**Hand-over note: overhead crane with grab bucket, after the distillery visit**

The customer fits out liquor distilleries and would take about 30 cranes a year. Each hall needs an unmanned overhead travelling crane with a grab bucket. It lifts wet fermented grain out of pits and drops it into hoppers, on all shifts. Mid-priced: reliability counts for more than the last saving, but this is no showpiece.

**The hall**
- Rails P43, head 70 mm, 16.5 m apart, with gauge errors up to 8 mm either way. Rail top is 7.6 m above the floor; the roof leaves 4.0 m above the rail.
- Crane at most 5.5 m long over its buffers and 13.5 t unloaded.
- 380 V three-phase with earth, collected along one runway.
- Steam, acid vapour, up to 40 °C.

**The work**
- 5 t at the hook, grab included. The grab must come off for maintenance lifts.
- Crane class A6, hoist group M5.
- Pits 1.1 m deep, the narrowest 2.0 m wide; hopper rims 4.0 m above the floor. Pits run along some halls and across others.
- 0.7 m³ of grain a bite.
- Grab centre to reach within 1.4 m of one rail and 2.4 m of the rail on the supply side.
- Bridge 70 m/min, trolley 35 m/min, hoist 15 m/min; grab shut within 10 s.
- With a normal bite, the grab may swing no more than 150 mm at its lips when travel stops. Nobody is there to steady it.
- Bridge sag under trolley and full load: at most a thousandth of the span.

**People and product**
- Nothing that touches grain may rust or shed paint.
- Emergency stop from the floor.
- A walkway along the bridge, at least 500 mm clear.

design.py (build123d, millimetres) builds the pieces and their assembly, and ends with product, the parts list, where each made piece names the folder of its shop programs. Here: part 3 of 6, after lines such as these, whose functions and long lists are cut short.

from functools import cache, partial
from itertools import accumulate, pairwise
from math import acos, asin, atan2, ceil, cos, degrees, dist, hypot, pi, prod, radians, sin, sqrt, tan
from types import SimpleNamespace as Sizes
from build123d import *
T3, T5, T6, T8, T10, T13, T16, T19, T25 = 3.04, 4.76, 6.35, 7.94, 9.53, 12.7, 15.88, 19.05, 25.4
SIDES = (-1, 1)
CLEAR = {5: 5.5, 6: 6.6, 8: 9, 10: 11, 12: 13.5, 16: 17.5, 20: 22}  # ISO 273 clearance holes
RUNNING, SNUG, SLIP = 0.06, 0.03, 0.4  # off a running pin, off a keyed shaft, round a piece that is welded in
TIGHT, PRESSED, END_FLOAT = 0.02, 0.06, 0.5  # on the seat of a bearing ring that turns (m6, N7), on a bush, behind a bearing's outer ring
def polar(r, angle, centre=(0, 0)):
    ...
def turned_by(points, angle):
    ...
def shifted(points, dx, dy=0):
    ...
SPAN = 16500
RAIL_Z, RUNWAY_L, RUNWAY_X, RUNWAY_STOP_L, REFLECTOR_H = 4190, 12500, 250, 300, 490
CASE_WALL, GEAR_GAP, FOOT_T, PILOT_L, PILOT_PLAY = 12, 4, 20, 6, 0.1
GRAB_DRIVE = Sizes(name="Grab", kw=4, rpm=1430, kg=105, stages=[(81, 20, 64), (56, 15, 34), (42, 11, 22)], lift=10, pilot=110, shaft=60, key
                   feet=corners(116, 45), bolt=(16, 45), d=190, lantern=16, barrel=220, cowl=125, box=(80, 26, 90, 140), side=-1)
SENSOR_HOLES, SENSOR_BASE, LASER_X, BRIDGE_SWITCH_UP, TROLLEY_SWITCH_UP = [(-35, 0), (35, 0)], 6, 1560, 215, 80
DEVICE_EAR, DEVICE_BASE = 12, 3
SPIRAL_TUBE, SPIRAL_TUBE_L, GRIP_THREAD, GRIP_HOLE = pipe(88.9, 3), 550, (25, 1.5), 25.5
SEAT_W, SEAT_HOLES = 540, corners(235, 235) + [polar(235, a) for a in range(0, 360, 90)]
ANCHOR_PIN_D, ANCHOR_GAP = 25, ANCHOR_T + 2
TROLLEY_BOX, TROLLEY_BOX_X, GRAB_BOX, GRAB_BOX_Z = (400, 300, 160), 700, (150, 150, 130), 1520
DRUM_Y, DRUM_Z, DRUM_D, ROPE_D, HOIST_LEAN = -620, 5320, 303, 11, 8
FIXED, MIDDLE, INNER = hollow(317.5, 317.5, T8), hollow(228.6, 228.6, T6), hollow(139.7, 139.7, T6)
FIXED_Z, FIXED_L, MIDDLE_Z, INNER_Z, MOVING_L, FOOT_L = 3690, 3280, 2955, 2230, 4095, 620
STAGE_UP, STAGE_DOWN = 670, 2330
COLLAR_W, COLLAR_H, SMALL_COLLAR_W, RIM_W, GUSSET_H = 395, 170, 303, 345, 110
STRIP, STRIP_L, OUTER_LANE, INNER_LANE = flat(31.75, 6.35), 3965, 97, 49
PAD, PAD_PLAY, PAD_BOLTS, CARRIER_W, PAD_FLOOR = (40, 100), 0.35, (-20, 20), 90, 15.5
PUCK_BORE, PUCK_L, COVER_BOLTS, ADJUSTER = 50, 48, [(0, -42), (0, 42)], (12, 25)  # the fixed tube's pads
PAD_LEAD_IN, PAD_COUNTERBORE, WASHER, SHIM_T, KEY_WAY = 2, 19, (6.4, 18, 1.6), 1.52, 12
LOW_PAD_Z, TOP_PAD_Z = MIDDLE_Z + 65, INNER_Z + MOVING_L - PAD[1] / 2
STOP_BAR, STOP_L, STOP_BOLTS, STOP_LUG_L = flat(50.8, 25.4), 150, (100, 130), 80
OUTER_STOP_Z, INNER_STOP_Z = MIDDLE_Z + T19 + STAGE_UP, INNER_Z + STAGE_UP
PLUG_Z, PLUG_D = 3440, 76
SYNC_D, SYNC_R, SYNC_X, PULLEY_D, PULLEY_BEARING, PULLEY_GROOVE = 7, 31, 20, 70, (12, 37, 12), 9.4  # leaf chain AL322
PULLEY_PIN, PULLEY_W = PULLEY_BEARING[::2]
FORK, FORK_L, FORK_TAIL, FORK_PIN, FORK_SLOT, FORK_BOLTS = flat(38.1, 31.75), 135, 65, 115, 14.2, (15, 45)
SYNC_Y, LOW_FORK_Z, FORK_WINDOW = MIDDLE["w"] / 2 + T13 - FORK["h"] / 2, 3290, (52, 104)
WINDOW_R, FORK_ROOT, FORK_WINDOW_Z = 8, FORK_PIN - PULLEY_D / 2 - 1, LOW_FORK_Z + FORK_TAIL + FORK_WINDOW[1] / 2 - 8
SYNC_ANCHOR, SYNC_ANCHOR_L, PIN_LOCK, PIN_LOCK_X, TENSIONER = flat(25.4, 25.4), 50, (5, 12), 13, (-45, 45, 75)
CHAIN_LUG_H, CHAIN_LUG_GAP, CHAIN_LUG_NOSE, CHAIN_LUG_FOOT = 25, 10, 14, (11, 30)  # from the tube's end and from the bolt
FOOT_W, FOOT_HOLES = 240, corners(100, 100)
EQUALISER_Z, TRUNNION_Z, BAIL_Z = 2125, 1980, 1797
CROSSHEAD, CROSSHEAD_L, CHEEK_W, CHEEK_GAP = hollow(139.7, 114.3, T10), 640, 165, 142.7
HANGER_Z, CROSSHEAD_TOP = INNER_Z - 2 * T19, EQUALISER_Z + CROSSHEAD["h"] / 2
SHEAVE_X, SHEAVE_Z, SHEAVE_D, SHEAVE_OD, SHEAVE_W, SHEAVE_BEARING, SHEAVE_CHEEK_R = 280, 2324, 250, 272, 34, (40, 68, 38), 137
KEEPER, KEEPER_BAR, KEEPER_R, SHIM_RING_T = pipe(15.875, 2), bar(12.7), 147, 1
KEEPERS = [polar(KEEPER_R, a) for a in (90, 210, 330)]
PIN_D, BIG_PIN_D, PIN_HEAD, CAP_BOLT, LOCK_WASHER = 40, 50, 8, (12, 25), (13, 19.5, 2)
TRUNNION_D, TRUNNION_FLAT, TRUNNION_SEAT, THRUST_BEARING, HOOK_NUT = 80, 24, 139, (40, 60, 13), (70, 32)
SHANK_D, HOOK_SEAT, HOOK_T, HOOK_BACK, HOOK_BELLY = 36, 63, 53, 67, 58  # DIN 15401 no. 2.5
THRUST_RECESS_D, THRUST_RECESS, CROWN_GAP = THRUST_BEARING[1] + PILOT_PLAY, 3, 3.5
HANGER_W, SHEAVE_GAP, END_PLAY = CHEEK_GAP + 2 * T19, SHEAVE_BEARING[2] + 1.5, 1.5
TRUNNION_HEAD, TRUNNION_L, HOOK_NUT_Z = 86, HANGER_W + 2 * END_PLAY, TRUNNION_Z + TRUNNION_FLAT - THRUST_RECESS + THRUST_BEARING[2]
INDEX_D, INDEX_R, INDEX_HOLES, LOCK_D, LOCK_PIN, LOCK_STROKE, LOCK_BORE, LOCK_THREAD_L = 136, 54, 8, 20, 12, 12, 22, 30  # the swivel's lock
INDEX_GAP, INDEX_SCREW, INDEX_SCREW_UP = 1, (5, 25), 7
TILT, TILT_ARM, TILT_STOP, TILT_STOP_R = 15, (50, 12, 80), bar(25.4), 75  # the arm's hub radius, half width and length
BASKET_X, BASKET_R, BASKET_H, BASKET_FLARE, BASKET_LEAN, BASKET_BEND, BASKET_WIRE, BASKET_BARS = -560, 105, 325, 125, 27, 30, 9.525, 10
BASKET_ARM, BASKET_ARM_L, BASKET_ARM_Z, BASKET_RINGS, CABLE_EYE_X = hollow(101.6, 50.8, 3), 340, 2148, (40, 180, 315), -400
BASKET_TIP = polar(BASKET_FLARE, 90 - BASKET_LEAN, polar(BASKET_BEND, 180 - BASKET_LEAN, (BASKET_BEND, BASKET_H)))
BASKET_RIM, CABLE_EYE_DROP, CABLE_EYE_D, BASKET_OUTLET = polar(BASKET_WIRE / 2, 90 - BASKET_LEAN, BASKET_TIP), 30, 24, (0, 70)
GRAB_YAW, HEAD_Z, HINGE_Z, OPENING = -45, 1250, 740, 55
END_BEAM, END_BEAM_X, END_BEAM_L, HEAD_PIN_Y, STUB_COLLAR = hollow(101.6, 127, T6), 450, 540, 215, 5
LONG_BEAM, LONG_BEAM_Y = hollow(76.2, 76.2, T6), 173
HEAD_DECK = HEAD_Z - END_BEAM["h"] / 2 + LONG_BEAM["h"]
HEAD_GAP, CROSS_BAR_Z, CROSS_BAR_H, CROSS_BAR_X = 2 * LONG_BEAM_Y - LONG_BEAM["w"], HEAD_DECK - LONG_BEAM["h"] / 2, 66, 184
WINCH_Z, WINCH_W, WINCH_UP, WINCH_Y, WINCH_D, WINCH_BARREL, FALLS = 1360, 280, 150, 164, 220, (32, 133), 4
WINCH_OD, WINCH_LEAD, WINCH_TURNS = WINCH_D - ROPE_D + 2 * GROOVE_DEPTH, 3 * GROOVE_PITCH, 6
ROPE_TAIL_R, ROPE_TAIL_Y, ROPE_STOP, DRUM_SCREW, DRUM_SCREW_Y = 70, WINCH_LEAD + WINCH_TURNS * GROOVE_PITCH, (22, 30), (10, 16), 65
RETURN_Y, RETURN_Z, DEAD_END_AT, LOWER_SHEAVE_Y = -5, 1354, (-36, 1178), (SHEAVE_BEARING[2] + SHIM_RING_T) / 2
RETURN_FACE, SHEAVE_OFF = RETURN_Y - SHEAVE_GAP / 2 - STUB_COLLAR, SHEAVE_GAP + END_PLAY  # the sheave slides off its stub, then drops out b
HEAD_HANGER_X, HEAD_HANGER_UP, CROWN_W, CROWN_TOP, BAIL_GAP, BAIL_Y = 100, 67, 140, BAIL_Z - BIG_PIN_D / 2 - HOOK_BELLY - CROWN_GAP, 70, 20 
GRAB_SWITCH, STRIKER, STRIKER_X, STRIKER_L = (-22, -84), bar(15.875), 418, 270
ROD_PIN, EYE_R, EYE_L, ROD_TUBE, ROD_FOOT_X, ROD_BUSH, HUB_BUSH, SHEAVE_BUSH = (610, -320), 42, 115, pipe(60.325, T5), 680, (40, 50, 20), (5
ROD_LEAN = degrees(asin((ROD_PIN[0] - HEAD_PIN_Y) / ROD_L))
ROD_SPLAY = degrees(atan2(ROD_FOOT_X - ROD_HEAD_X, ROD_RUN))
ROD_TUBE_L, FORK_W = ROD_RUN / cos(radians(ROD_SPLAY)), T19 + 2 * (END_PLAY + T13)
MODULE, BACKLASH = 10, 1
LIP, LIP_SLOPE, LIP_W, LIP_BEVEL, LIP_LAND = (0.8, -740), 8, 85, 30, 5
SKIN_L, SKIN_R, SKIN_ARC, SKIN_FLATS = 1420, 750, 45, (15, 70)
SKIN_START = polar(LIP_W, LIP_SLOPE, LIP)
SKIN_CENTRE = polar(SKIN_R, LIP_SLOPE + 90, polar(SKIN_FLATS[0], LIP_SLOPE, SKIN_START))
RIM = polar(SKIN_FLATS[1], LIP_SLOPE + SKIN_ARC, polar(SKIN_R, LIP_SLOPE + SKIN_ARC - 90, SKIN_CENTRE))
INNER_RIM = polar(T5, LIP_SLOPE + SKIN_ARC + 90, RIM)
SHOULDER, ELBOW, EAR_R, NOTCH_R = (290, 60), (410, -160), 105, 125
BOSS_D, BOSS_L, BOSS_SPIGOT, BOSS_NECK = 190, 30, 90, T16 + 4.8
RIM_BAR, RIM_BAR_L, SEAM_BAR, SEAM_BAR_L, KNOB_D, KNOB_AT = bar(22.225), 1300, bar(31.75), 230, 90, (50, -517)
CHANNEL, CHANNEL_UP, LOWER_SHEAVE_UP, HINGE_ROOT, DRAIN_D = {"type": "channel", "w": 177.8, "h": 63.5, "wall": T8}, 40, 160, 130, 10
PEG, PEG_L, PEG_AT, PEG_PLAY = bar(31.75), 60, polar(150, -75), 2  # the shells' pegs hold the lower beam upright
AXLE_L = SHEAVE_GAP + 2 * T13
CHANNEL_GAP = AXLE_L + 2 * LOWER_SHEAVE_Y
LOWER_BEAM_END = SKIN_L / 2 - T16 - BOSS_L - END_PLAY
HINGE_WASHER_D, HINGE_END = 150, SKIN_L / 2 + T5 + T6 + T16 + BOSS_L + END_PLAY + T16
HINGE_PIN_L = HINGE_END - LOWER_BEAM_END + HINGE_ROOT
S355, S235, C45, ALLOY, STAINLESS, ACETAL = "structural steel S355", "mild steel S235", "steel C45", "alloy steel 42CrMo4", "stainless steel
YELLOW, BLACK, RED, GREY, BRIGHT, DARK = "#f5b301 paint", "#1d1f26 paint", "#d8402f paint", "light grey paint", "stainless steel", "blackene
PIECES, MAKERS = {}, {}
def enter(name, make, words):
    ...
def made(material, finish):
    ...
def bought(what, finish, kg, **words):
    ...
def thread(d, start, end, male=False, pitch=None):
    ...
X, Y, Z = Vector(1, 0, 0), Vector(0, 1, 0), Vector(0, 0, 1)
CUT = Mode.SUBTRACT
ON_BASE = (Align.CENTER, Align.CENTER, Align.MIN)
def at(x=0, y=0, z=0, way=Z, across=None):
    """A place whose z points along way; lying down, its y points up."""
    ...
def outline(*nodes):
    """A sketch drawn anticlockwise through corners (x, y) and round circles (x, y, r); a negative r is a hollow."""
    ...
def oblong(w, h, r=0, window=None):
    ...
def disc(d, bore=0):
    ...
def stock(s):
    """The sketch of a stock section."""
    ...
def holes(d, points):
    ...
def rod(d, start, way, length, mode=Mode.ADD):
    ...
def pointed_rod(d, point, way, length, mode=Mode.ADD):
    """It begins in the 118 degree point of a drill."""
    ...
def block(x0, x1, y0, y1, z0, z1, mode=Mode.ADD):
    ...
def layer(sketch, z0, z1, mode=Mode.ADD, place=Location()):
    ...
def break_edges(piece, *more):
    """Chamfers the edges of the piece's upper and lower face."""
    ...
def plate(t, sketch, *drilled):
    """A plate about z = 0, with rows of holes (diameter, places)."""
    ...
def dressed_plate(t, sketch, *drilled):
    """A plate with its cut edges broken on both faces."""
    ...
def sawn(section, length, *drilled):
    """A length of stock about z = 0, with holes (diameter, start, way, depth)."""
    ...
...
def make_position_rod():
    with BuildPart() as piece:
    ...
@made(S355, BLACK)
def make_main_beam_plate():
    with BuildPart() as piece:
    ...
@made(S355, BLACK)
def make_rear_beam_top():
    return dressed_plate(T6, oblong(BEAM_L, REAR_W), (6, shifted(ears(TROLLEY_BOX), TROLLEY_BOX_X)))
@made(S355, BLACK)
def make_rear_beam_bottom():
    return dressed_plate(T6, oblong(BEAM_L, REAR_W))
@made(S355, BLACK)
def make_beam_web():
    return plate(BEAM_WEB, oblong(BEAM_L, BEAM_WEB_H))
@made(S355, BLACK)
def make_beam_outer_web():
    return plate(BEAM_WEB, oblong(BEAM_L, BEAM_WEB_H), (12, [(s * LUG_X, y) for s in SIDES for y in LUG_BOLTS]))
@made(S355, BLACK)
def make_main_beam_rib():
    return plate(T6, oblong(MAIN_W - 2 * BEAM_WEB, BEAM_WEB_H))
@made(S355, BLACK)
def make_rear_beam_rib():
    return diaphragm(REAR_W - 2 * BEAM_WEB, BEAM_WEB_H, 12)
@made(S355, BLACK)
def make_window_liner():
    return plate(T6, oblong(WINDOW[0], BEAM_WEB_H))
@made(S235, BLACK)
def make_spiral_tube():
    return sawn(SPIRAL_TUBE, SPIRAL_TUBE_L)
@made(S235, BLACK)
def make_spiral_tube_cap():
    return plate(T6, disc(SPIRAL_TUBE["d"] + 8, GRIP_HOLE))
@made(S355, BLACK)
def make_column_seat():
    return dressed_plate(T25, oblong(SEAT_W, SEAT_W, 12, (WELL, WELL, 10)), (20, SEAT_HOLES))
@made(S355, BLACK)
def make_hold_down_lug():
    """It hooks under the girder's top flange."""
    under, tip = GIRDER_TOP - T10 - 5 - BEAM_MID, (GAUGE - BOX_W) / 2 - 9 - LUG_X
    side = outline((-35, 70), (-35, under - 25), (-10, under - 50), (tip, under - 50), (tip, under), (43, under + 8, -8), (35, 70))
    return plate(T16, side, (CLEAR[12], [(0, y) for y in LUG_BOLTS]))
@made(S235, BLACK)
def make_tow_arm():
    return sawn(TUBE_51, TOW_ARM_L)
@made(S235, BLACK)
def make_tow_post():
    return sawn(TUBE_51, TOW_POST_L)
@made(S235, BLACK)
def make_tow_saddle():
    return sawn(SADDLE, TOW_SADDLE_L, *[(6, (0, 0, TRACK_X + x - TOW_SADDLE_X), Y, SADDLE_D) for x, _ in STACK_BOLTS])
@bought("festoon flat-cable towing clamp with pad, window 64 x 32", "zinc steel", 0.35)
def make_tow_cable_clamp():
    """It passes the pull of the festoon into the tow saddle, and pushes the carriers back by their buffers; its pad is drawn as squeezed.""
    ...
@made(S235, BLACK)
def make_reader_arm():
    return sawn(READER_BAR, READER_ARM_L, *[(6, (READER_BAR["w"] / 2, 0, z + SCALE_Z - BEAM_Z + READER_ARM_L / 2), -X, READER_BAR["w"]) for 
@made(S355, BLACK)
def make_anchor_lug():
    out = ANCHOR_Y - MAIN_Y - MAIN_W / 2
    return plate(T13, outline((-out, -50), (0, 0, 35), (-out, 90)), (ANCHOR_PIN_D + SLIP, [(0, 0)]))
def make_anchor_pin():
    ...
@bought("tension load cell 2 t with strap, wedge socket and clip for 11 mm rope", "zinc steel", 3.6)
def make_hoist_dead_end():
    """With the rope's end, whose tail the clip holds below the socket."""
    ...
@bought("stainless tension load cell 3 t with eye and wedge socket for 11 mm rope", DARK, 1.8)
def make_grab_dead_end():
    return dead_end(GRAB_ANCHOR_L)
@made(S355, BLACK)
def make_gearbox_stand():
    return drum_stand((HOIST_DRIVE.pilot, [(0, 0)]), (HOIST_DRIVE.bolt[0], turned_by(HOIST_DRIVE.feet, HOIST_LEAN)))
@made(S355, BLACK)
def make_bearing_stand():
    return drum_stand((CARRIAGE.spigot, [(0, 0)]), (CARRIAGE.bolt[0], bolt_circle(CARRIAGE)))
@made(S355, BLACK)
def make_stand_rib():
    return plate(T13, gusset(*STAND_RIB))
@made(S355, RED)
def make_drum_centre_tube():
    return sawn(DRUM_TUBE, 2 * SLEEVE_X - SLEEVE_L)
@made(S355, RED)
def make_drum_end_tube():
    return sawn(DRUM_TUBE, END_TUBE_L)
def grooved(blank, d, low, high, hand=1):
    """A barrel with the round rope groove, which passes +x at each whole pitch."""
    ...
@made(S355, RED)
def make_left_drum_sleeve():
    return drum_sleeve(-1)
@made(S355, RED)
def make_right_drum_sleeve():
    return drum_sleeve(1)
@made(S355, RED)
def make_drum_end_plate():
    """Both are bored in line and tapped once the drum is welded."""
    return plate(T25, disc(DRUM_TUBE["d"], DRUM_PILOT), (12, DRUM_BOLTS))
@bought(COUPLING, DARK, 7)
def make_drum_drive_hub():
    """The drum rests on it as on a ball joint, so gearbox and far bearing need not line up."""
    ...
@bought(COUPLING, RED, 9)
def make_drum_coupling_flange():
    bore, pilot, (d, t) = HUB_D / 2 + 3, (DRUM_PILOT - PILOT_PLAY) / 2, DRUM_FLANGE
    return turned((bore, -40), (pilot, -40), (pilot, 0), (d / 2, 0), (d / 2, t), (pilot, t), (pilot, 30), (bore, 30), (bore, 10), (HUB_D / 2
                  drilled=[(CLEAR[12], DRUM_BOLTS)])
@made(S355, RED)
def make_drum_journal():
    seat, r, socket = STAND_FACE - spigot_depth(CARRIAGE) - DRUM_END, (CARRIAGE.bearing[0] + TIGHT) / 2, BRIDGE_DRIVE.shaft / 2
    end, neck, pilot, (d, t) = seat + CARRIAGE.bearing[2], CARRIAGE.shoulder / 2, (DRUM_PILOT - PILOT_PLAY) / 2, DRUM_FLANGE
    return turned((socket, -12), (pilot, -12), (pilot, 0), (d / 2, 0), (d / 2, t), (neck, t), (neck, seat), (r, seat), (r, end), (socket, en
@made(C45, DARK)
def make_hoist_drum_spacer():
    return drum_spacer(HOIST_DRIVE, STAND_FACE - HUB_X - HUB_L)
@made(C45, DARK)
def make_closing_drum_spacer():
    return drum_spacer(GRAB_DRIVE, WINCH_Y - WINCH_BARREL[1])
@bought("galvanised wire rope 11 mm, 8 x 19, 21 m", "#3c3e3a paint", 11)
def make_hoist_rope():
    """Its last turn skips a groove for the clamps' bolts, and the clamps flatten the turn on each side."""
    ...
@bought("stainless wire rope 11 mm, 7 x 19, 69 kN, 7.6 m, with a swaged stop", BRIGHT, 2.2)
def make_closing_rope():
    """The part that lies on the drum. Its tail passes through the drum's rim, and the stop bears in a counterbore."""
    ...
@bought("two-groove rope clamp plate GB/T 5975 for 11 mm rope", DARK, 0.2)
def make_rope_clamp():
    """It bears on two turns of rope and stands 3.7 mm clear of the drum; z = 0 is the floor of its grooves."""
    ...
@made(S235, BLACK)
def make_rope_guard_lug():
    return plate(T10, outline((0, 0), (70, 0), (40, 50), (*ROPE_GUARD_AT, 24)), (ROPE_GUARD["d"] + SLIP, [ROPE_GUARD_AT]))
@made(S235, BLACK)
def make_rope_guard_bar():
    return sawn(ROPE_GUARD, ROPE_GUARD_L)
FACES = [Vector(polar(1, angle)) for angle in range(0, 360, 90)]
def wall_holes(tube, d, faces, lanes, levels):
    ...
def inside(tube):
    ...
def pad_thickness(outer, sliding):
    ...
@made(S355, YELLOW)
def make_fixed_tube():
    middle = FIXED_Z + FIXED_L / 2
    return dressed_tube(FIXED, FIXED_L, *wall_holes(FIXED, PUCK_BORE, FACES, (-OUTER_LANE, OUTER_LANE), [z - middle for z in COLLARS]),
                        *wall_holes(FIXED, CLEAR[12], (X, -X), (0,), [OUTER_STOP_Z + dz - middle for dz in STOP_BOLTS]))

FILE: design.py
@made(S355, YELLOW)
def make_middle_tube():
    """With the column drawn in, a key reaches the screws of the top pads through its wall."""
    middle = MIDDLE_Z + (MOVING_L + FOOT_L) / 2
    return dressed_tube(MIDDLE, MOVING_L - FOOT_L, *wall_holes(MIDDLE, 6, (Y,), (-SYNC_X,), [(MOVING_L - FOOT_L) / 2 - FORK_TAIL + dz for dz in FORK_BOLTS]),
                        *wall_holes(MIDDLE, KEY_WAY, FACES, (-INNER_LANE, INNER_LANE), [TOP_PAD_Z + STAGE_UP + dz - middle for dz in PAD_BOLTS]))


@made(S355, YELLOW)
def make_middle_tube_foot():
    """The end of the middle tube that has windows, short enough for the mill."""
    middle = MIDDLE_Z + FOOT_L / 2
    with BuildPart() as piece:
        layer(stock(MIDDLE), -FOOT_L / 2, FOOT_L / 2)
        for hole in (*wall_holes(MIDDLE, CLEAR[10], FACES, (-INNER_LANE, INNER_LANE), [LOW_PAD_Z + dz - middle for dz in PAD_BOLTS]),
                     *wall_holes(MIDDLE, CLEAR[12], (X, -X), (0,), [INNER_STOP_Z + dz - middle for dz in STOP_BOLTS]),
                     *wall_holes(MIDDLE, 6, (Y,), (SYNC_X,), [LOW_FORK_Z + dz - middle for dz in FORK_BOLTS]),
                     *wall_holes(MIDDLE, PLUG_D, (-Y,), (0,), [PLUG_Z - middle])):
            rod(*hole, CUT)
        layer(oblong(*FORK_WINDOW, WINDOW_R), inside(MIDDLE), MIDDLE["w"] / 2, CUT, at(-SYNC_X, 0, FORK_WINDOW_Z - middle, Y))
    return piece.part


@made(S355, YELLOW)
def make_inner_tube():
    return sawn(INNER, MOVING_L, *wall_holes(INNER, 6, FACES, (-INNER_LANE, INNER_LANE), [TOP_PAD_Z + dz - INNER_Z - MOVING_L / 2 for dz in PAD_BOLTS]))


@made(STAINLESS, BRIGHT)
def make_guide_strip():
    return sawn(STRIP, STRIP_L)


@made(S355, YELLOW)
def make_collar_frame():
    return tube_frame(T13, COLLAR_W, FIXED)


@made(S355, YELLOW)
def make_column_rim():
    return tube_frame(T10, RIM_W, FIXED)


@made(S355, YELLOW)
def make_middle_collar():
    return tube_frame(T19, SMALL_COLLAR_W, MIDDLE)


@made(S355, YELLOW)
def make_middle_collar_rib():
    return plate(T8, gusset(34, 42, 8))


@made(S355, YELLOW)
def make_column_flange():
    return tube_frame(T19, SEAT_W, FIXED, (CLEAR[20], SEAT_HOLES))


@made(S355, YELLOW)
def make_column_gusset():
    return plate(T13, gusset((SEAT_W - FIXED["w"]) / 2 - 15, GUSSET_H, 30))


def carrier_outline():
    return oblong(CARRIER_W, COLLAR_H - 2 * T13 - 20, 8)


@made(S355, YELLOW)
def make_pad_carrier():
    return plate(T19, carrier_outline(), (PUCK_BORE, [(0, 0)]), (10, COVER_BOLTS))


@made(S355, YELLOW)
def make_pad_cover():
    return plate(T10, carrier_outline(), (ADJUSTER[0], [(0, 0)]), (CLEAR[10], COVER_BOLTS))


@made(STAINLESS, BRIGHT)
def make_pad_backing_disc():
    return plate(T6, disc(PUCK_BORE - 1))


def guide_pad(t, d, counterbore=0):
    with BuildPart() as piece:
        Box(*PAD, t, align=ON_BASE)
        chamfer(piece.edges().group_by(Axis.Z)[-1], PAD_LEAD_IN)
        holes(d, [(0, y) for y in PAD_BOLTS])
        for y in PAD_BOLTS if counterbore else ():
            rod(counterbore, (0, y, PAD_FLOOR), Z, t, CUT)
    return piece.part


@made(ACETAL, "black plastic")
def make_outer_guide_pad():
    """It goes in from outside, and a screw in the cover sets its play."""
    r = PUCK_BORE / 2 - 0.15
    return turned((0, 0), (r, 0), (r, PUCK_L), (0, PUCK_L), edge=PAD_LEAD_IN)


@made(ACETAL, "black plastic")
def make_inner_guide_pad():
    return guide_pad(pad_thickness(MIDDLE, INNER), 10)


@made(ACETAL, "black plastic")
def make_top_guide_pad():
    return guide_pad(pad_thickness(MIDDLE, INNER) + STRIP["h"], CLEAR[6], PAD_COUNTERBORE)


@made(STAINLESS, BRIGHT)
def make_pad_shim():
    """The nominal one: at assembly a thinner or thicker gauge sets each pad's play to the tubes as rolled."""
    return plate(SHIM_T, oblong(*PAD, 3), (CLEAR[10], [(0, y) for y in PAD_BOLTS]))


@made(S355, YELLOW)
def make_stop_block():
    return sawn(STOP_BAR, STOP_L, *[(12, (0, STOP_BAR["h"] / 2, z - STOP_L / 2), -Y, STOP_BAR["h"]) for z in STOP_BOLTS])


@made(S355, YELLOW)
def make_stop_lug():
    return sawn(STOP_BAR, STOP_LUG_L)


@made(S355, YELLOW)
def make_sync_rope_anchor():
    return sawn(SYNC_ANCHOR, SYNC_ANCHOR_L, (CLEAR[10], (0, 0, SYNC_ANCHOR_L / 2), -Z, SYNC_ANCHOR_L))


@made(S355, YELLOW)
def make_chain_lug():
    """It stands off an end of the fixed tube, so both nuts that tension the chain are in the open."""
    toe, heel = CHAIN_LUG_FOOT
    with BuildPart() as piece:
        layer(outline((toe, 0), (heel, 0), (heel, CHAIN_LUG_H), (-CHAIN_LUG_NOSE, CHAIN_LUG_H), (-CHAIN_LUG_NOSE, CHAIN_LUG_GAP), (toe, CHAIN_LUG_GAP)), -T25 / 2, T25 / 2)
        rod(CLEAR[10], (0, 0, 0), Y, CHAIN_LUG_H, CUT)
    return piece.part


@bought("anchor bolt M10 for leaf chain AL322, 9 kN", BRIGHT, 0.07, threads=[thread(10, (0, 0, TENSIONER[0]), (0, 0, TENSIONER[1]), True)])
def make_rope_tensioner():
    return turned((0, TENSIONER[0]), (5, TENSIONER[0]), (5, TENSIONER[2]), (0, TENSIONER[2]))


@made(S355, "zinc steel")
def make_pulley_fork():
    w, h = FORK["w"] / 2, FORK["h"] / 2
    with BuildPart() as piece:
        layer(stock(FORK), 0, FORK_L)
        block(-w, w, -h, h - T13, 0, FORK_TAIL, CUT)
        layer(outline((0, FORK_ROOT, FORK_SLOT / 2), (0, FORK_L + 10, FORK_SLOT / 2)), -h, h, CUT, at(way=Y))
        rod(PULLEY_PIN, (-w, 0, FORK_PIN), X, 2 * w, CUT)
        rod(PIN_LOCK[0], (PIN_LOCK_X, 0, FORK_PIN), Z, FORK_L, CUT)
        for z in FORK_BOLTS:
            rod(CLEAR[6], (0, h, z), -Y, T13, CUT)
    return piece.part


@made(C45, DARK)
def make_sync_pulley():
    bore, r, half, groove, tread = (PULLEY_BEARING[1] - TIGHT) / 2, PULLEY_D / 2, FORK_SLOT / 2 - 0.5, PULLEY_GROOVE / 2, SYNC_R - 4
    side = [(bore, half), (r, half), (r, groove + 0.5), (tread + 2.2, groove - 2.2, -2.2)]
    return turned(*[(n[0], -n[1], *n[2:]) for n in side], *side[::-1], edge=0.5)


def make_pulley_pin():
    return turned((0, 0), (PULLEY_PIN / 2, 0), (PULLEY_PIN / 2, 35), (0, 35), edge=1.2)


pulley_pin = enter("Pulley pin", make_pulley_pin, {"bought": "ISO2338 12x35"})


@bought("ribbed rubber plug for a 76 mm hole", "#b3262c plastic", 0.05, material="rubber")
def make_inspection_plug():
    return turned((0, -7), (PLUG_D / 2 + 0.25, -7), (PLUG_D / 2 + 0.25, 0), (PLUG_D / 2 + 6, 0), (PLUG_D / 2 + 6, 3), (0, 3))


@made(S355, YELLOW)
def make_column_foot():
    return plate(T19, oblong(FOOT_W, FOOT_W, 20), (CLEAR[16], FOOT_HOLES), (20, [(0, 0)]))  # the middle hole drains the tube


# ================================================================ hook block
@made(S355, YELLOW)
def make_hanger_plate():
    return plate(T19, oblong(FOOT_W, FOOT_W, 20), (CLEAR[16], FOOT_HOLES))


@made(S355, YELLOW)
def make_hanger_cheek():
    half, top = CHEEK_W / 2, HANGER_Z - TRUNNION_Z
    side = outline((-half, top), (35 - half, -48, 35), (half - 35, -48, 35), (half, top))
    return dressed_plate(T19, side, (TRUNNION_D, [(0, 0)]), (BIG_PIN_D, [(0, EQUALISER_Z - TRUNNION_Z)]))

@made(S355, YELLOW)
def make_crosshead_beam():
    return sawn(CROSSHEAD, CROSSHEAD_L, (BIG_PIN_D, (-CROSSHEAD["w"] / 2, 0, 0), X, CROSSHEAD["w"]))


@made(S355, YELLOW)
def make_crosshead_cap():
    return plate(T6, oblong(CROSSHEAD["w"], CROSSHEAD["h"], CROSSHEAD["r"]))


@made(S355, YELLOW)
def make_sheave_cheek():
    foot, half = CROSSHEAD_TOP - SHEAVE_Z, CROSSHEAD["w"] / 2 - 10
    with BuildSketch() as side:
        Circle(SHEAVE_CHEEK_R)
        add(outline((-half, foot), (half, foot), (*KEEPERS[2], 14), (*KEEPERS[0], 14), (*KEEPERS[1], 14)))
    return dressed_plate(T13, side.sketch, (PIN_D, [(0, 0)]), (CLEAR[10], KEEPERS))


@made(S235, YELLOW)
def make_keeper_sleeve():
    """It spaces the cheeks, and keeps a slack rope in the sheave."""
    return sawn(KEEPER, SHEAVE_GAP)


def sheave(bore=SHEAVE_BEARING[1] / 2 - TIGHT):
    r, half = SHEAVE_OD / 2, SHEAVE_W / 2
    return turned((bore, -half), (r, -half), (r, -11.5), (SHEAVE_D / 2 + 0.4, 0, -6), (r, 11.5), (r, half), (bore, half))


@made(C45, DARK)
def make_sheave():
    return sheave()


@made(STAINLESS, BRIGHT)
def make_closing_sheave():
    return sheave()


@made(STAINLESS, BRIGHT)
def make_bushed_closing_sheave():
    """Grain may reach it, so it turns on bronze instead of a steel bearing."""
    return sheave(SHEAVE_BUSH[1] / 2)


@made(STAINLESS, BRIGHT)
def make_sheave_axle():
    return headed_pin(PIN_D, AXLE_L, 56)


@made(ALLOY, DARK)
def make_equaliser_pin():
    return headed_pin(BIG_PIN_D, HANGER_W, 72)


def trunnion_blank():
    return headed_pin(TRUNNION_D, TRUNNION_L + T13, TRUNNION_HEAD)


@made(ALLOY, DARK)
def make_hook_trunnion():
    """One flat lies under the index plate and has a recess that centres the thrust bearing, the other keys the tilt arm."""
    middle = TRUNNION_L / 2
    with BuildPart() as piece:
        add(trunnion_blank())
        for start, length in ((middle - TRUNNION_SEAT / 2, TRUNNION_SEAT), (TRUNNION_L, T13)):
            block(-TRUNNION_D, TRUNNION_D, TRUNNION_FLAT, TRUNNION_D, start, start + length, CUT)
        rod(SHANK_D, (0, TRUNNION_FLAT, middle), -Y, TRUNNION_D, CUT)
        rod(THRUST_RECESS_D, (0, TRUNNION_FLAT, middle), -Y, THRUST_RECESS, CUT)
        rod(LOCK_D, (0, TRUNNION_FLAT, middle + INDEX_R), -Y, TRUNNION_D, CUT)
        rod(LOCK_BORE, (0, TRUNNION_FLAT - LOCK_THREAD_L, middle + INDEX_R), -Y, TRUNNION_D, CUT)
    return piece.part


@made(S355, YELLOW)
def make_tilt_arm():
    hub, half, length = TILT_ARM
    with BuildSketch() as side:
        Circle(hub)
        add(outline((0, 0, half), (0, length, half)))
        with BuildSketch(mode=CUT):
            Circle((TRUNNION_D + SLIP) / 2)
            with Locations((0, TRUNNION_FLAT + (TRUNNION_D + SLIP) / 2)):
                Rectangle(TRUNNION_D, TRUNNION_D, mode=CUT)
    return plate(T13, side.sketch)


@made(S355, YELLOW)
def make_tilt_stop():
    return sawn(TILT_STOP, T16)


INDEX_SCREW_SEAT = Rot(0, 0, 30) * at(HOOK_NUT[0] / 2 + INDEX_SCREW[1], 0, INDEX_SCREW_UP, X)


@made(S355, DARK)
def make_index_plate():
    """It turns with the hook's nut, and holds the grease round the thrust bearing."""
    with BuildPart() as piece:
        layer(disc(INDEX_D), -T25 / 2, T25 / 2)
        layer(hexagon(HOOK_NUT[0] + SLIP), -T25, T25, CUT)
        with PolarLocations(INDEX_R, INDEX_HOLES):
            Hole(LOCK_PIN / 2 + 0.1)
        layer(disc(INDEX_SCREW[0]), -INDEX_SCREW[1], -10, CUT, INDEX_SCREW_SEAT)
        layer(disc(CLEAR[INDEX_SCREW[0]]), -10, INDEX_R, CUT, INDEX_SCREW_SEAT)
    return piece.part


PLUNGER = "sprung indexing plunger M20 with 12 mm pin and pull knob"


@bought(PLUNGER, BRIGHT, 0.1, threads=[thread(LOCK_D, (0, 0, -1), (0, 0, -LOCK_THREAD_L), True)])
def make_swivel_lock_body():
    under = -TRUNNION_FLAT - TRUNNION_D / 2
    with BuildPart() as piece:
        layer(disc(LOCK_D), under, -1)
        layer(hexagon(22), under - 8, under)
        Hole(LOCK_PIN / 2 + 0.03)
    return piece.part


@bought(PLUNGER, BRIGHT, 0.1)
def make_swivel_lock_pin():
    knob, r = -TRUNNION_FLAT - TRUNNION_D / 2 - 8, LOCK_PIN / 2
    return turned((0, knob - 10), (12, knob - 10), (12, knob), (r, knob), (r, LOCK_STROKE - 1), (0, LOCK_STROKE - 1))


def pin_cap(d):
    return plate(T6, disc(d, CLEAR[CAP_BOLT[0]]))


@made(STAINLESS, BRIGHT)
def make_small_pin_cap():
    return pin_cap(PIN_D + 18)


@made(STAINLESS, BRIGHT)
def make_large_pin_cap():
    return pin_cap(TRUNNION_HEAD)


THRUST = "cylindrical roller thrust bearing 81108, 40 x 60 x 13"  # 137 kN static


@bought(THRUST, "steel", 0.06)
def make_thrust_housing_ring():
    return ring(THRUST_BEARING[0] + 2, THRUST_BEARING[1], THRUST_BEARING[2] / 2)


@bought(THRUST, "steel", 0.06)
def make_thrust_shaft_ring():
    return ring(THRUST_BEARING[0], THRUST_BEARING[1], THRUST_BEARING[2] / 2)


HOOK_THREAD = [(0, HOOK_NUT_Z - BAIL_Z + dy, 0) for dy in (-5, HOOK_NUT[1])]


@bought("forged shank hook DIN 15401 no. 2.5 V, 5 t in group 2m, M36, with latch", DARK, 9.5, threads=[thread(SHANK_D, *HOOK_THREAD, True)])
def make_hook():
    shoulder = TRUNNION_Z - TRUNNION_D / 2 - 1 - BAIL_Z
    r, centre = HOOK_SEAT / 2, (HOOK_SEAT - BIG_PIN_D) / 2
    with BuildPart() as piece:
        layer(outline((HOOK_BACK - HOOK_BELLY, centre, r + HOOK_BELLY), (0, 108, 30), (-14, 98, 14), (0, 32, -r), (0, centre, -r), (-65, 35, 16)), -HOOK_T / 2, HOOK_T / 2)
        fillet(piece.edges().filter_by(Plane.XY), 12)
        rod(58, (0, shoulder, 0), -Y, 40)
        rod(SHANK_D - 0.1, (0, shoulder, 0), Y, HOOK_THREAD[0][1] - shoulder)
        rod(SHANK_D, HOOK_THREAD[0], Y, HOOK_NUT[1] + 5)
        layer(outline((-61, 39, 3), (-16, 98, 5)), -10, 10)
    return piece.part


@bought("hook nut DIN 15413 M36 with locking piece", DARK, 0.85, threads=[thread(SHANK_D, (0, 0, 0), (0, 0, HOOK_NUT[1]))])
def make_hook_nut():
    """Its recess centres the thrust bearing's upper ring."""
    with BuildPart() as piece:
        layer(hexagon(HOOK_NUT[0]), -THRUST_RECESS, HOOK_NUT[1])
        layer(disc(THRUST_RECESS_D), -THRUST_RECESS, 0, CUT)
        Hole(SHANK_D / 2)
    return piece.part


@made(S235, YELLOW)
def make_basket_arm():
    return sawn(BASKET_ARM, BASKET_ARM_L)


@made(S235, YELLOW)
def make_basket_base():
    return plate(T6, disc(2 * BASKET_R + 25), (GRIP_HOLE, [BASKET_OUTLET]))


@made(S235, YELLOW)
def make_basket_bar():
    centre = (BASKET_BEND, BASKET_H)
    knee = polar(BASKET_BEND, 180 - BASKET_LEAN, centre)
    with BuildPart() as piece:
        with BuildLine(Plane.XZ) as path:
            Line((0, 0), (0, BASKET_H))
            CenterArc(centre, BASKET_BEND, 180, -BASKET_LEAN)
            Line(knee, BASKET_TIP)
        sweep(disc(BASKET_WIRE), path.line)
    return piece.part


def hoop(r):
    with BuildPart() as piece:
        Torus(r, BASKET_WIRE / 2)
    return piece.part


@made(S235, YELLOW)
def make_basket_ring():
    return hoop(BASKET_R - BASKET_WIRE)


@made(S235, YELLOW)
def make_basket_rim():
    return hoop(BASKET_R + BASKET_RIM[0])


@made(S235, YELLOW)
def make_cable_eye():
    return plate(T6, outline((25, CABLE_EYE_DROP), (-25, CABLE_EYE_DROP), (0, 0, 22)), (CABLE_EYE_D, [(0, 0)]))


@bought("rubber grommet for a 24 mm hole and 16 mm cable", "light grey plastic", 0.006, material="rubber")
def make_cable_grommet():
    half = [(8.5, T6), (14, T6), (14, T6 / 2), (CABLE_EYE_D / 2, T6 / 2)]
    return turned(*[(r, -z) for r, z in half], *half[::-1])


# ================================================================ grab head
@made(S355, BLACK)
def make_head_end_beam():
    return sawn(END_BEAM, END_BEAM_L, *[(PIN_D, (-END_BEAM["w"] / 2, 0, s * HEAD_PIN_Y), X, END_BEAM["w"]) for s in SIDES],
                *[(6, (-GRAB_SWITCH[0], -END_BEAM["h"] / 2, z + GRAB_SWITCH[1]), Y, END_BEAM["wall"]) for z, _ in SENSOR_HOLES])


@made(S355, BLACK)
def make_head_beam_cap():
    return plate(T6, oblong(END_BEAM["w"], END_BEAM["h"], END_BEAM["r"]))


@made(S355, BLACK)
def make_head_long_beam():
    return sawn(LONG_BEAM, 2 * END_BEAM_X - END_BEAM["w"])


@made(STAINLESS, BRIGHT)
def make_head_pin():
    return stub_pin(PIN_D, END_BEAM["w"], T19 + 2 * END_PLAY)


@made(S355, BLACK)
def make_head_hanger():
    """Its lower edge and the notch in it keep a slack rope on the drum and in the return sheave."""
    half, notch, neck = WINCH_Y - T16, sqrt((SHEAVE_OD / 2 + 5) ** 2 - HEAD_HANGER_X ** 2) + RETURN_Z - WINCH_Z, WINCH_UP + 30
    front, back, top = BAIL_Y - CROWN_W / 2, BAIL_Y + CROWN_W / 2, CROWN_TOP - T25 - WINCH_Z
    gap = [(RETURN_Y + (SHEAVE_OFF + s * (SHEAVE_GAP + SHEAVE_OFF)) / 2, z) for s in SIDES for z in (HEAD_HANGER_UP, notch)[::-s]]
    side = outline((-half, HEAD_HANGER_UP), *gap, (half, HEAD_HANGER_UP), (half, WINCH_UP), (back - 20, neck), (back - 20, top - 45), (back, top - 25), (back, top),
                   (front, top), (front - 50, neck), (-half, WINCH_UP))
    return plate(T13, side, (6, shifted(turned_by(ears(GRAB_BOX), 90), 0, GRAB_BOX_Z - WINCH_Z)))


@made(S355, BLACK)
def make_head_crown():
    """It roofs the motor: when the grab is set down, the hook and the column stand on it."""
    return plate(T25, oblong(2 * (HEAD_HANGER_X + T13), CROWN_W))


@made(S355, BLACK)
def make_bail_lug():
    half, foot = CROWN_W / 2 - 5, CROWN_TOP - BAIL_Z
    return plate(T16, outline((-half, foot), (half, foot), (0, 0, 52)), (BIG_PIN_D, [(0, 0)]))


def winch_plate(*drilled):
    """Hollowed at the top for the motor."""
    half, foot = WINCH_W / 2, HEAD_DECK - WINCH_Z
    with BuildSketch() as side:
        add(outline((-half, foot), (half, foot), (half, WINCH_UP), (-half, WINCH_UP)))
        with Locations((0, shaft_places(GRAB_DRIVE)[-1])):
            Circle(GRAB_DRIVE.d / 2 + 4, mode=CUT)
    return plate(T16, side.sketch, *drilled)


@made(S355, BLACK)
def make_winch_drive_plate():
    return winch_plate((GRAB_DRIVE.pilot, [(0, 0)]), (GRAB_DRIVE.bolt[0], GRAB_DRIVE.feet))


@made(S355, BLACK)
def make_winch_front_plate():
    return winch_plate()


@made(S355, BLACK)
def make_head_anchor_bar():
    x, y, pin = HEAD_GAP / 2, CROSS_BAR_H / 2, (DEAD_END_AT[0], DEAD_END_AT[1] - CROSS_BAR_Z)
    return plate(T13, outline((-x, -y), (*pin, 33), (x, -y), (x, y), (-x, y)), (ANCHOR_PIN_D + SLIP, [pin]))


@made(S355, BLACK)
def make_head_cross_bar():
    return plate(T13, oblong(HEAD_GAP, CROSS_BAR_H))


@made(S355, BLACK)
def make_return_stand():
    left, right, low, high = (ANCHOR_GAP - SHEAVE_D) / 2 + T13, CROSS_BAR_X - T13 / 2, *[CROSS_BAR_Z + s * CROSS_BAR_H / 2 - RETURN_Z for s in SIDES]
    return plate(T25, outline((left, low + 10), (right, low + 10), (right, high), (0, 0, 50), (left, high)), (PIN_D, [(0, 0)]))


@made(STAINLESS, BRIGHT)
def make_return_pin():
    return stub_pin(PIN_D, T25, SHEAVE_GAP)


def closing_drum_blank():
    near, far = WINCH_BARREL
    return turned((GRAB_DRIVE.shaft / 2, near), (WINCH_OD / 2, near), (WINCH_OD / 2, far), (GRAB_DRIVE.shaft / 2, far))


DRUM_SCREWS = [(X, GRAB_DRIVE.shaft / 2 + GRAB_DRIVE.key[1] - 0.3), (-Y, (GRAB_DRIVE.shaft - SNUG) / 2)]  # one on the key, one on the shaft
DRUM_SCREW_WAY, DRUM_SCREW_R = CLEAR[DRUM_SCREW[0]], 55


@made(C45, DARK)
def make_closing_drum():
    """Overhung on the gearmotor's shaft."""
    barrel = grooved(closing_drum_blank(), WINCH_OD, *WINCH_BARREL, hand=-1)
    with BuildPart() as piece:
        add(barrel, clean=False)
        keyway(GRAB_DRIVE, *WINCH_BARREL)
        rod(ROPE_D + 1, (WINCH_D, ROPE_TAIL_R, ROPE_TAIL_Y), -X, 2 * WINCH_D, CUT)
        pointed_rod(ROPE_STOP[0] + 1, (0, ROPE_TAIL_R, ROPE_TAIL_Y), X, WINCH_D, CUT)
        for way, _ in DRUM_SCREWS:
            rod(DRUM_SCREW[0], (0, 0, DRUM_SCREW_Y), way, WINCH_D, CUT)
            pointed_rod(DRUM_SCREW_WAY, way * DRUM_SCREW_R + Z * DRUM_SCREW_Y, way, WINCH_D, CUT)
    return piece.part


@made(ALLOY, DARK)
def make_bail_pin():
    return headed_pin(BIG_PIN_D, BAIL_GAP + 2 * T16, 62)


# ================================================================ tie rods
def flank_point(r, angle, side):
    """A point at radius r on the involute flank of the tooth that stands at this angle."""
    def involute(radius):
        pressure = acos(HEAD_PIN_Y * cos(radians(20)) / radius)
        return tan(pressure) - pressure

    return polar(r, angle + side * degrees((pi * MODULE - BACKLASH) / (4 * HEAD_PIN_Y) + involute(HEAD_PIN_Y) - involute(r)))


def segment_eye(teeth):
    """A rod's top eye, with the toothed arm that keeps it in step with the rod opposite."""
    angles = [180 + (k - (teeth - 1) / 2) * degrees(pi * MODULE / HEAD_PIN_Y) for k in range(teeth)]
    radii = (HEAD_PIN_Y - 1.25 * MODULE, HEAD_PIN_Y, HEAD_PIN_Y + MODULE)
    flanks = [[flank_point(r, angle, side) for r in radii[::-side]] for angle in angles for side in SIDES]
    with BuildPart() as piece:
        with BuildSketch():
            with BuildLine():
                for flank in flanks:
                    ThreePointArc(*flank)
                for a, b in zip(flanks, flanks[1:]):
                    Line(a[-1], b[0])
                Polyline(flanks[-1][-1], (-150, -30), (0, -36), (0, 36), (-150, 30), flanks[0][0])
            make_face()
            add(eye().rotate(Axis.Z, ROD_LEAN - 90))
        extrude(amount=T19 / 2, both=True)
        Hole(ROD_BUSH[1] / 2)
    return piece.part


def eye():
    return outline((0, 0, EYE_R), (EYE_L, -27), (EYE_L, 27))


@made(STAINLESS, BRIGHT)
def make_near_segment_eye():
    return segment_eye(3)


@made(STAINLESS, BRIGHT)
def make_far_segment_eye():
    return segment_eye(2)


@made(STAINLESS, BRIGHT)
def make_rod_foot_eye():
    return plate(T19, eye(), (ROD_BUSH[1], [(0, 0)]))


@made(STAINLESS, BRIGHT)
def make_rod_end_disc():
    return plate(T6, disc(ROD_TUBE["d"] + 4))


@made(STAINLESS, BRIGHT)
def make_rod_tube():
    with BuildPart() as piece:
        layer(stock(ROD_TUBE), -ROD_TUBE_L, ROD_TUBE_L)
        for s in SIDES:
            split(bisect_by=Plane((0, 0, s * ROD_TUBE_L / 2), z_dir=Z.rotate(Axis.Y, -ROD_SPLAY) * -s))
    return piece.part


def bush(bore, d, length):
    return ring(bore, d + PRESSED, length)


@bought("self-lubricating bronze bush 40 x 50 x 20", "bronze", 0.11)
def make_rod_bush():
    return bush(*ROD_BUSH)


@bought("self-lubricating bronze bush 50 x 60 x 50", "bronze", 0.36)
def make_hinge_bush():
    return bush(*HUB_BUSH)


@bought("self-lubricating bronze bush 40 x 50 x 38", "bronze", 0.21)
def make_sheave_bush():
    return bush(*SHEAVE_BUSH)


@made(STAINLESS, BRIGHT)
def make_rod_pin():
    return headed_pin(PIN_D, FORK_W, 56)


# ================================================================ lower beam
@made(STAINLESS, BRIGHT)
def make_beam_channel():
    return sawn(CHANNEL, 2 * (LOWER_BEAM_END - T13))


@made(STAINLESS, BRIGHT)
def make_beam_end_plate():
    """The shut shells' pegs flank its tongue, and those of the open shells stop against its shoulders."""
    half, low, high = CHANNEL_GAP / 2 + CHANNEL["h"], *[CHANNEL_UP + s * CHANNEL["w"] / 2 for s in SIDES]
    tongue, (reach, rise) = PEG_AT[0] - PEG["d"] / 2 - PEG_PLAY, turned_by([PEG_AT], OPENING)[0]
    shoulder = rise + PEG["d"] / 2
    side = [(tongue, PEG_AT[1] - 25), (tongue, PEG_AT[1] + 25), (half, low), (half + 5, shoulder), (reach + 20, shoulder), (reach + 20, 10), (half, high)]
    return plate(T13, outline(*side, *[(-x, y) for x, y in side[::-1]]), (BIG_PIN_D, [(0, 0)]), (DRAIN_D, [(s * (half - 30), low + 18) for s in SIDES]))


@made(STAINLESS, BRIGHT)
def make_beam_inner_plate():
    return plate(T6, oblong(CHANNEL_GAP, CHANNEL["w"] - 20), (BIG_PIN_D, [(0, -CHANNEL_UP)]))


@made(STAINLESS, BRIGHT)
def make_beam_sheave_cheek():
    foot = CHANNEL_UP - LOWER_SHEAVE_UP + 20
    return plate(T13, outline((-110, foot), (110, foot), (0, 0, SHEAVE_CHEEK_R)), (PIN_D, [(0, 0)]))


@made(STAINLESS, BRIGHT)
def make_beam_keeper_bar():
    return sawn(KEEPER_BAR, CHANNEL_GAP)


@made(STAINLESS, BRIGHT)
def make_beam_sheave_axle():
    return headed_pin(PIN_D, CHANNEL_GAP, 56)


@made(STAINLESS, BRIGHT)
def make_limit_striker():
    return sawn(STRIKER, STRIKER_L)


@made(STAINLESS, BRIGHT)
def make_hinge_pin():
    return headed_pin(BIG_PIN_D, HINGE_PIN_L, 90)


@made(STAINLESS, BRIGHT)
def make_hinge_washer():
    """Welded under the pin's head, it takes the shell's end thrust."""
    return plate(T16, disc(HINGE_WASHER_D, BIG_PIN_D + SLIP))


# ================================================================ shells: x outward from the hinge, y up
def shell_side():
    with BuildSketch() as sketch:
        add(outline(LIP, (*SKIN_CENTRE, SKIN_R), RIM, (572, -362), (545, -285), ELBOW, SHOULDER, (LIP[0], 0)))
        Circle(NOTCH_R, mode=CUT)
    return sketch.sketch


@made(STAINLESS, BRIGHT)
def make_shell_skin():
    return plate(SKIN_L, outline(SKIN_START, (*SKIN_CENTRE, SKIN_R), RIM, INNER_RIM, (*SKIN_CENTRE, T5 - SKIN_R), polar(T5, LIP_SLOPE + 90, SKIN_START)))


@made(STAINLESS, BRIGHT)
def make_shell_lip():
    section = outline((0, -T13 / 2), (LIP_W, -T13 / 2), (LIP_W, T13 / 2), ((T13 - LIP_LAND) / tan(radians(LIP_BEVEL)), T13 / 2), (0, LIP_LAND - T13 / 2))
    with BuildPart() as piece:
        layer(section, -SKIN_L / 2, SKIN_L / 2, place=at(way=-Y))
    return piece.part


@made(STAINLESS, BRIGHT)
def make_shell_side():
    return plate(T5, shell_side())


@made(STAINLESS, BRIGHT)
def make_shell_doubler():
    with BuildPart() as piece:
        layer(shell_side(), -T6 / 2, T6 / 2)
        layer(outline((140, -900), (900, -900), (900, -620), (366, -273), (105, -302)), -T6, T6, CUT)
        break_edges(piece)
    return piece.part


@made(STAINLESS, BRIGHT)
def make_shell_ear():
    with BuildPart() as piece:
        with BuildSketch():
            add(outline((0, 0, EAR_R), SHOULDER))
            add(outline((10, 0), (10, -215), ELBOW, SHOULDER))
        extrude(amount=T16 / 2, both=True)
        break_edges(piece)
        Hole((BOSS_SPIGOT + SLIP) / 2)
    return piece.part


@made(STAINLESS, BRIGHT)
def make_shell_boss():
    bore, neck, r = HUB_BUSH[1] / 2, BOSS_SPIGOT / 2, BOSS_D / 2
    return turned((bore, -BOSS_NECK), (neck, -BOSS_NECK), (neck, 0), (r, 0), (r, 16), (r - 12, 16), (r - 12, BOSS_L - 6), (r - 18, BOSS_L), (bore, BOSS_L))


@made(STAINLESS, BRIGHT)
def make_rod_lug():
    heel = LIP_SLOPE + SKIN_ARC - 14
    start = polar(-2, heel, polar(SKIN_R - T5, heel - 90, SKIN_CENTRE))
    return plate(T13, outline(start, (*SKIN_CENTRE, SKIN_R - T5), INNER_RIM, (*ROD_PIN, EYE_R), polar(15, heel + 90, start)), (PIN_D, [ROD_PIN]))


@made(STAINLESS, BRIGHT)
def make_shell_rim_bar():
    return sawn(RIM_BAR, RIM_BAR_L)


@made(STAINLESS, BRIGHT)
def make_shell_seam_bar():
    return sawn(SEAM_BAR, SEAM_BAR_L)


@made(STAINLESS, BRIGHT)
def make_shell_peg():
    return sawn(PEG, PEG_L)


@made(STAINLESS, BRIGHT)
def make_shell_wear_button():
    return plate(T19, disc(KNOB_D))


# ================================================================ places, joins and order of assembly
PLACES, BODIES, GROUPS = {}, {}, {}
JOINS, JOINTS, COUPLES, LOOPS, STOPS, CABLES = [], [], [], [], [], []


def join(kind, firsts, seconds):
    for a in [firsts] if isinstance(firsts, str) else firsts:
        for b in [seconds] if isinstance(seconds, str) else seconds:
            JOINS.append([a, b, kind])


def couple(follows, drive, *between, **words):
    COUPLES.append({"follows": follows, "drive": drive, **({"between": list(between)} if between else {}), **words})


@cache
def box_corners(make):
    box = make().bounding_box(optimal=False)
    return [Vector(x, y, z) for x in (box.min.X, box.max.X) for y in (box.min.Y, box.max.Y) for z in (box.min.Z, box.max.Z)]

@cache
def bounds(copy):
    if copy in GROUPS:
        return [p for step in GROUPS[copy] for name in step.get("put", ()) for p in bounds(name)]
    piece, number = copy.rsplit("-", 1)
    return [(PLACES[piece][int(number) - 1] * Pos(p)).position for p in box_corners(MAKERS[piece])]


def with_travel(step):
    """Pieces come in over their own length and a hand's breadth."""
    if "group" in step:
        return {**step, "steps": [with_travel(s) for s in step["steps"]]}
    if "from" in step:
        heights = [[p.dot(Vector(step["from"])) for p in bounds(name)] for name in step["put"]]
        return {"travel": max(round(max(h) - min(h)) for h in heights) + 100, **step}
    return step


class Group:
    """Pieces that are put together aside, in a frame of their own. Welds are MAG, TIG on stainless, with 309L filler between the two."""

    def __init__(self, name, body, frame=Location()):
        self.name, self.body, self.frame, self.steps = name, body, frame, []

    def point(self, *p):
        return [round(v, 4) for v in (self.frame * Pos(*p)).position]

    def way(self, v):
        return [round(c, 7) for c in (self.frame * Pos(v)).position - self.frame.position]

    def copy(self, make, place=Location(), body=None):
        PLACES.setdefault(make.piece, []).append(self.frame * place)
        name = f"{make.piece}-{len(PLACES[make.piece])}"
        BODIES.setdefault(body or self.body, []).append(name)
        return name

    def step(self, copies, way, **words):
        if isinstance(way, list):
            words["path"] = [self.way(v) for v in way]
        elif way and self.steps:
            words["from"] = self.way(way)
        self.steps.append({"put": copies, **words})

    def put(self, make, place, way=None, weld=(), body=None, **words):
        """One copy, or a list of copies that don't touch, coming from way."""
        copies = [self.copy(make, p, body) for p in (place if isinstance(place, list) else [place])]
        self.step(copies, way, **words)
        join("weld", copies, weld)
        return copies if isinstance(place, list) else copies[0]

    def fit(self, group, way=None, **words):
        GROUPS[f"@{group.name}"] = group.steps
        self.steps.append({"group": group.name, "steps": group.steps})
        self.step([f"@{group.name}"], way, **words)

    def screw(self, make, face, points=((0, 0),), body=None, **words):
        """Screws or nuts that bear on the face, at points in its plane."""
        return self.put(make, [face * Pos(*p) for p in points], Plane(face).z_dir, body=body, **words)

    def joint(self, name, kind, on, place=Location(), moves=None, **words):
        JOINTS.append({"name": name, "type": kind, "on": on, "moves": moves or name, "at": self.point(place.position), "axis": self.way(Plane(place).z_dir), **words})

    def row(self, make, places, way, weld=()):
        """Lengths that are butt-welded end to end."""
        copies = []
        for maker, place in zip(make if isinstance(make, list) else [make] * len(places), places):
            copies.append(self.put(maker, place, way, [*weld, *copies[-1:]]))
        return copies

    def sensor(self, make, face):
        self.put(make, face, Plane(face).z_dir)
        self.screw(bolt(6, 12), face * Pos(0, 0, SENSOR_BASE), SENSOR_HOLES)

    def device(self, make, face, size):
        self.put(make, face, Plane(face).z_dir)
        self.screw(bolt(6, 12), face * Pos(0, 0, DEVICE_BASE), ears(size))

    def gland(self, face):
        self.screw(make_cable_gland, face)
        self.screw(make_gland_nut, face * at(0, 0, -T6, -Z))

    def cap(self, make, face, body=None):
        self.put(make, face * Pos(0, 0, T6 / 2), Plane(face).z_dir, body=body)
        self.screw(lock_washer, face * Pos(0, 0, T6), body=body)
        self.screw(cap_bolt, face * Pos(0, 0, T6 + LOCK_WASHER[2]), body=body)

    def pin(self, make, cap, middle, length, body=None):
        name = self.put(make, middle * Pos(0, 0, -length / 2), -Plane(middle).z_dir, body=body)
        self.cap(cap, middle * Pos(0, 0, length / 2), body)
        return name

    def dead_end(self, name, make, place):
        """It swings on its pin into the line of the rope."""
        self.put(make, place, -Z, body=name)
        self.pin(make_anchor_pin, make_small_pin_cap, place, ANCHOR_GAP + 2 * T13)
        self.joint(name, "hinge", self.body, place, holds_by="load", slack=True)

    def bearing(self, rings, place, inner_body, outer_body):
        pair = [self.copy(make, place, body) for make, body in zip(rings, (inner_body, outer_body))]
        self.step(pair, Plane(place).z_dir)
        return pair

    def bearing_flange(self, w, make, face):
        self.put(make, face, Plane(face).z_dir)
        self.screw(bolt(*w.bolt), face * Pos(0, 0, w.lid), bolt_circle(w))

    def encoder(self, face, turning, hub):
        case, shaft = self.copy(make_encoder_case, face), self.copy(make_encoder_shaft, face, turning)
        self.step([case, shaft], Plane(face).z_dir)
        self.screw(bolt(6, 12), face * Pos(0, 0, SENSOR_BASE), SENSOR_HOLES)
        join("clamp", shaft, hub)

    def gearmotor(self, g, face, driven):
        """A gearmotor whose keyed output slides into the hub of the driven body."""
        parts, motor, ys = g.parts, face * motor_place(g), shaft_places(g)
        tail = motor * Pos(0, 0, g.lantern + g.barrel)
        stator = self.copy(parts.stator, motor)
        still = [self.copy(parts.case, face), stator, self.copy(parts.brake, tail), self.copy(parts.encoder, tail * Pos(0, 0, 0.45 * g.cowl)), self.copy(parts.cowl, tail)]
        shafts = [(driven, self.copy(parts.output, face, driven))]
        for k, make in enumerate([*parts.lays, parts.rotor]):
            name, axis = f"{driven} rotor" if make is parts.rotor else f"{driven} layshaft {k + 1}", face * Pos(0, ys[k + 1])
            shafts.append((name, self.copy(make, motor if make is parts.rotor else axis, name)))
            self.joint(name, "hinge", self.body, axis * Pos(0, 0, gear_level(g, k)))
            couple(name, shafts[k][0], shafts[k + 1][1], shafts[k][1], ratio=-g.stages[k][0] / g.stages[k][1], unit=True)
        self.step(still + [copy for _, copy in shafts], Plane(face).z_dir)
        self.screw(bolt(*g.bolt), face * Pos(0, 0, g.lift + FOOT_T), g.feet)
        box = self.frame * motor * terminal_box_place(g) * Pos(0, 0, g.d / 2)
        gland = box * Pos(0, g.box[0] / 2, g.box[1] / 3)
        return Sizes(by=[stator, shafts[-1][1]], gland=gland.position, lead=(gland * Pos(0, 110, 0)).position, lid=(box * Pos(0, 0, g.box[1])).position)


def spliced(lengths):
    """The middles of lengths laid end to end about zero."""
    return [end - length / 2 - sum(lengths) / 2 for end, length in zip(accumulate(lengths), lengths)]


def lying_at(copies, lengths, y, reach=1):
    """Those of a row of lengths that come within reach of y."""
    return [copy for copy, middle, length in zip(copies, spliced(lengths), lengths) if abs(middle - y) < length / 2 + reach]


# ---------------------------------------------------------------- runway
crane = Group("crane", "runway")
RUNWAY_ENDS = [RUNWAY_X + s * (RUNWAY_L / 2 - RUNWAY_STOP_L) for s in SIDES]
runway_rails = {s: crane.put(make_runway_rail, at(RUNWAY_X, s * SPAN / 2, RAIL_Z, X), Z) for s in SIDES}
runway_stops = {s: crane.put(make_runway_stop, [at(x, s * SPAN / 2, RAIL_Z, Y * -e) for e, x in zip(SIDES, RUNWAY_ENDS)], Z) for s in SIDES}
for s in SIDES:
    join("clamp", runway_stops[s], runway_rails[s])


# ---------------------------------------------------------------- end carriages and trucks
def weld_box(group, w, inner, top, web, bottom, bulkhead, cheek, drive_cheek, ends):
    box = Sizes(top=group.put(top, at(0, w.high + T10 / 2, 0, Y, X)))
    box.webs = {s: group.put(web, Pos(0, (w.high + w.belly) / 2, s * (w.width - T8) / 2), -Y, box.top) for s in SIDES}
    inset = w.base / 2 - w.cheek - 20
    group.put(bulkhead, [at(x, (w.high + w.belly + T10) / 2, 0, X, Z) for x in (-inset, 0, inset)], -Y, [box.top, *box.webs.values()])
    group.put(bottom, at(0, w.belly + T10 / 2, 0, Y, X), -Y, box.webs.values())
    box.ends = {}
    for e, end in zip(SIDES, ends):
        cheeks = [group.put(drive_cheek if (e, s) == (w.driven, inner) else cheek, Pos(e * w.base / 2, 0, s * (w.width - T16) / 2), -Y, [box.top, box.webs[s]]) for s in SIDES]
        box.ends[e] = group.put(end, at(e * (w.base / 2 + w.cheek + w.end / 2), 0, 0, X, -Z), X * e, [box.top, *cheeks])
    return box


def fit_wheels(group, w, inner, make_wheel, make_flange, rails):
    """Two wheels in their bearings, and the gearmotor on the inner side of one."""
    wheels = {}
    for e, rail in zip(SIDES, rails):
        name, x = f"{group.name} {'driven' if e == w.driven else 'idle'} wheel", e * w.base / 2
        hub = Group(name, name, group.frame)
        copy = hub.put(make_wheel, Pos(x, 0, 0) * at(way=Z * inner, across=X * inner) * Rot(0, 0, inner * w.lean))
        rings = {s: hub.bearing(w.rings, at(x, 0, s * w.seat, Z * s), name, group.body) for s in SIDES}
        group.fit(hub, -Y)
        for s in SIDES:
            join("press", rings[s][0], copy)
            group.bearing_flange(w, make_flange, at(x, 0, s * w.width / 2, Z * s))
        group.joint(name, "hinge", group.body, Pos(x, 0, 0))
        couple(name, group.body, rail, copy, friction=True)
        wheels[e] = name, copy
    face = at(w.driven * w.base / 2, 0, inner * w.width / 2, Z * inner, X * inner) * Rot(0, 0, inner * w.lean)
    return wheels, group.gearmotor(w.drive, face, wheels[w.driven][0])
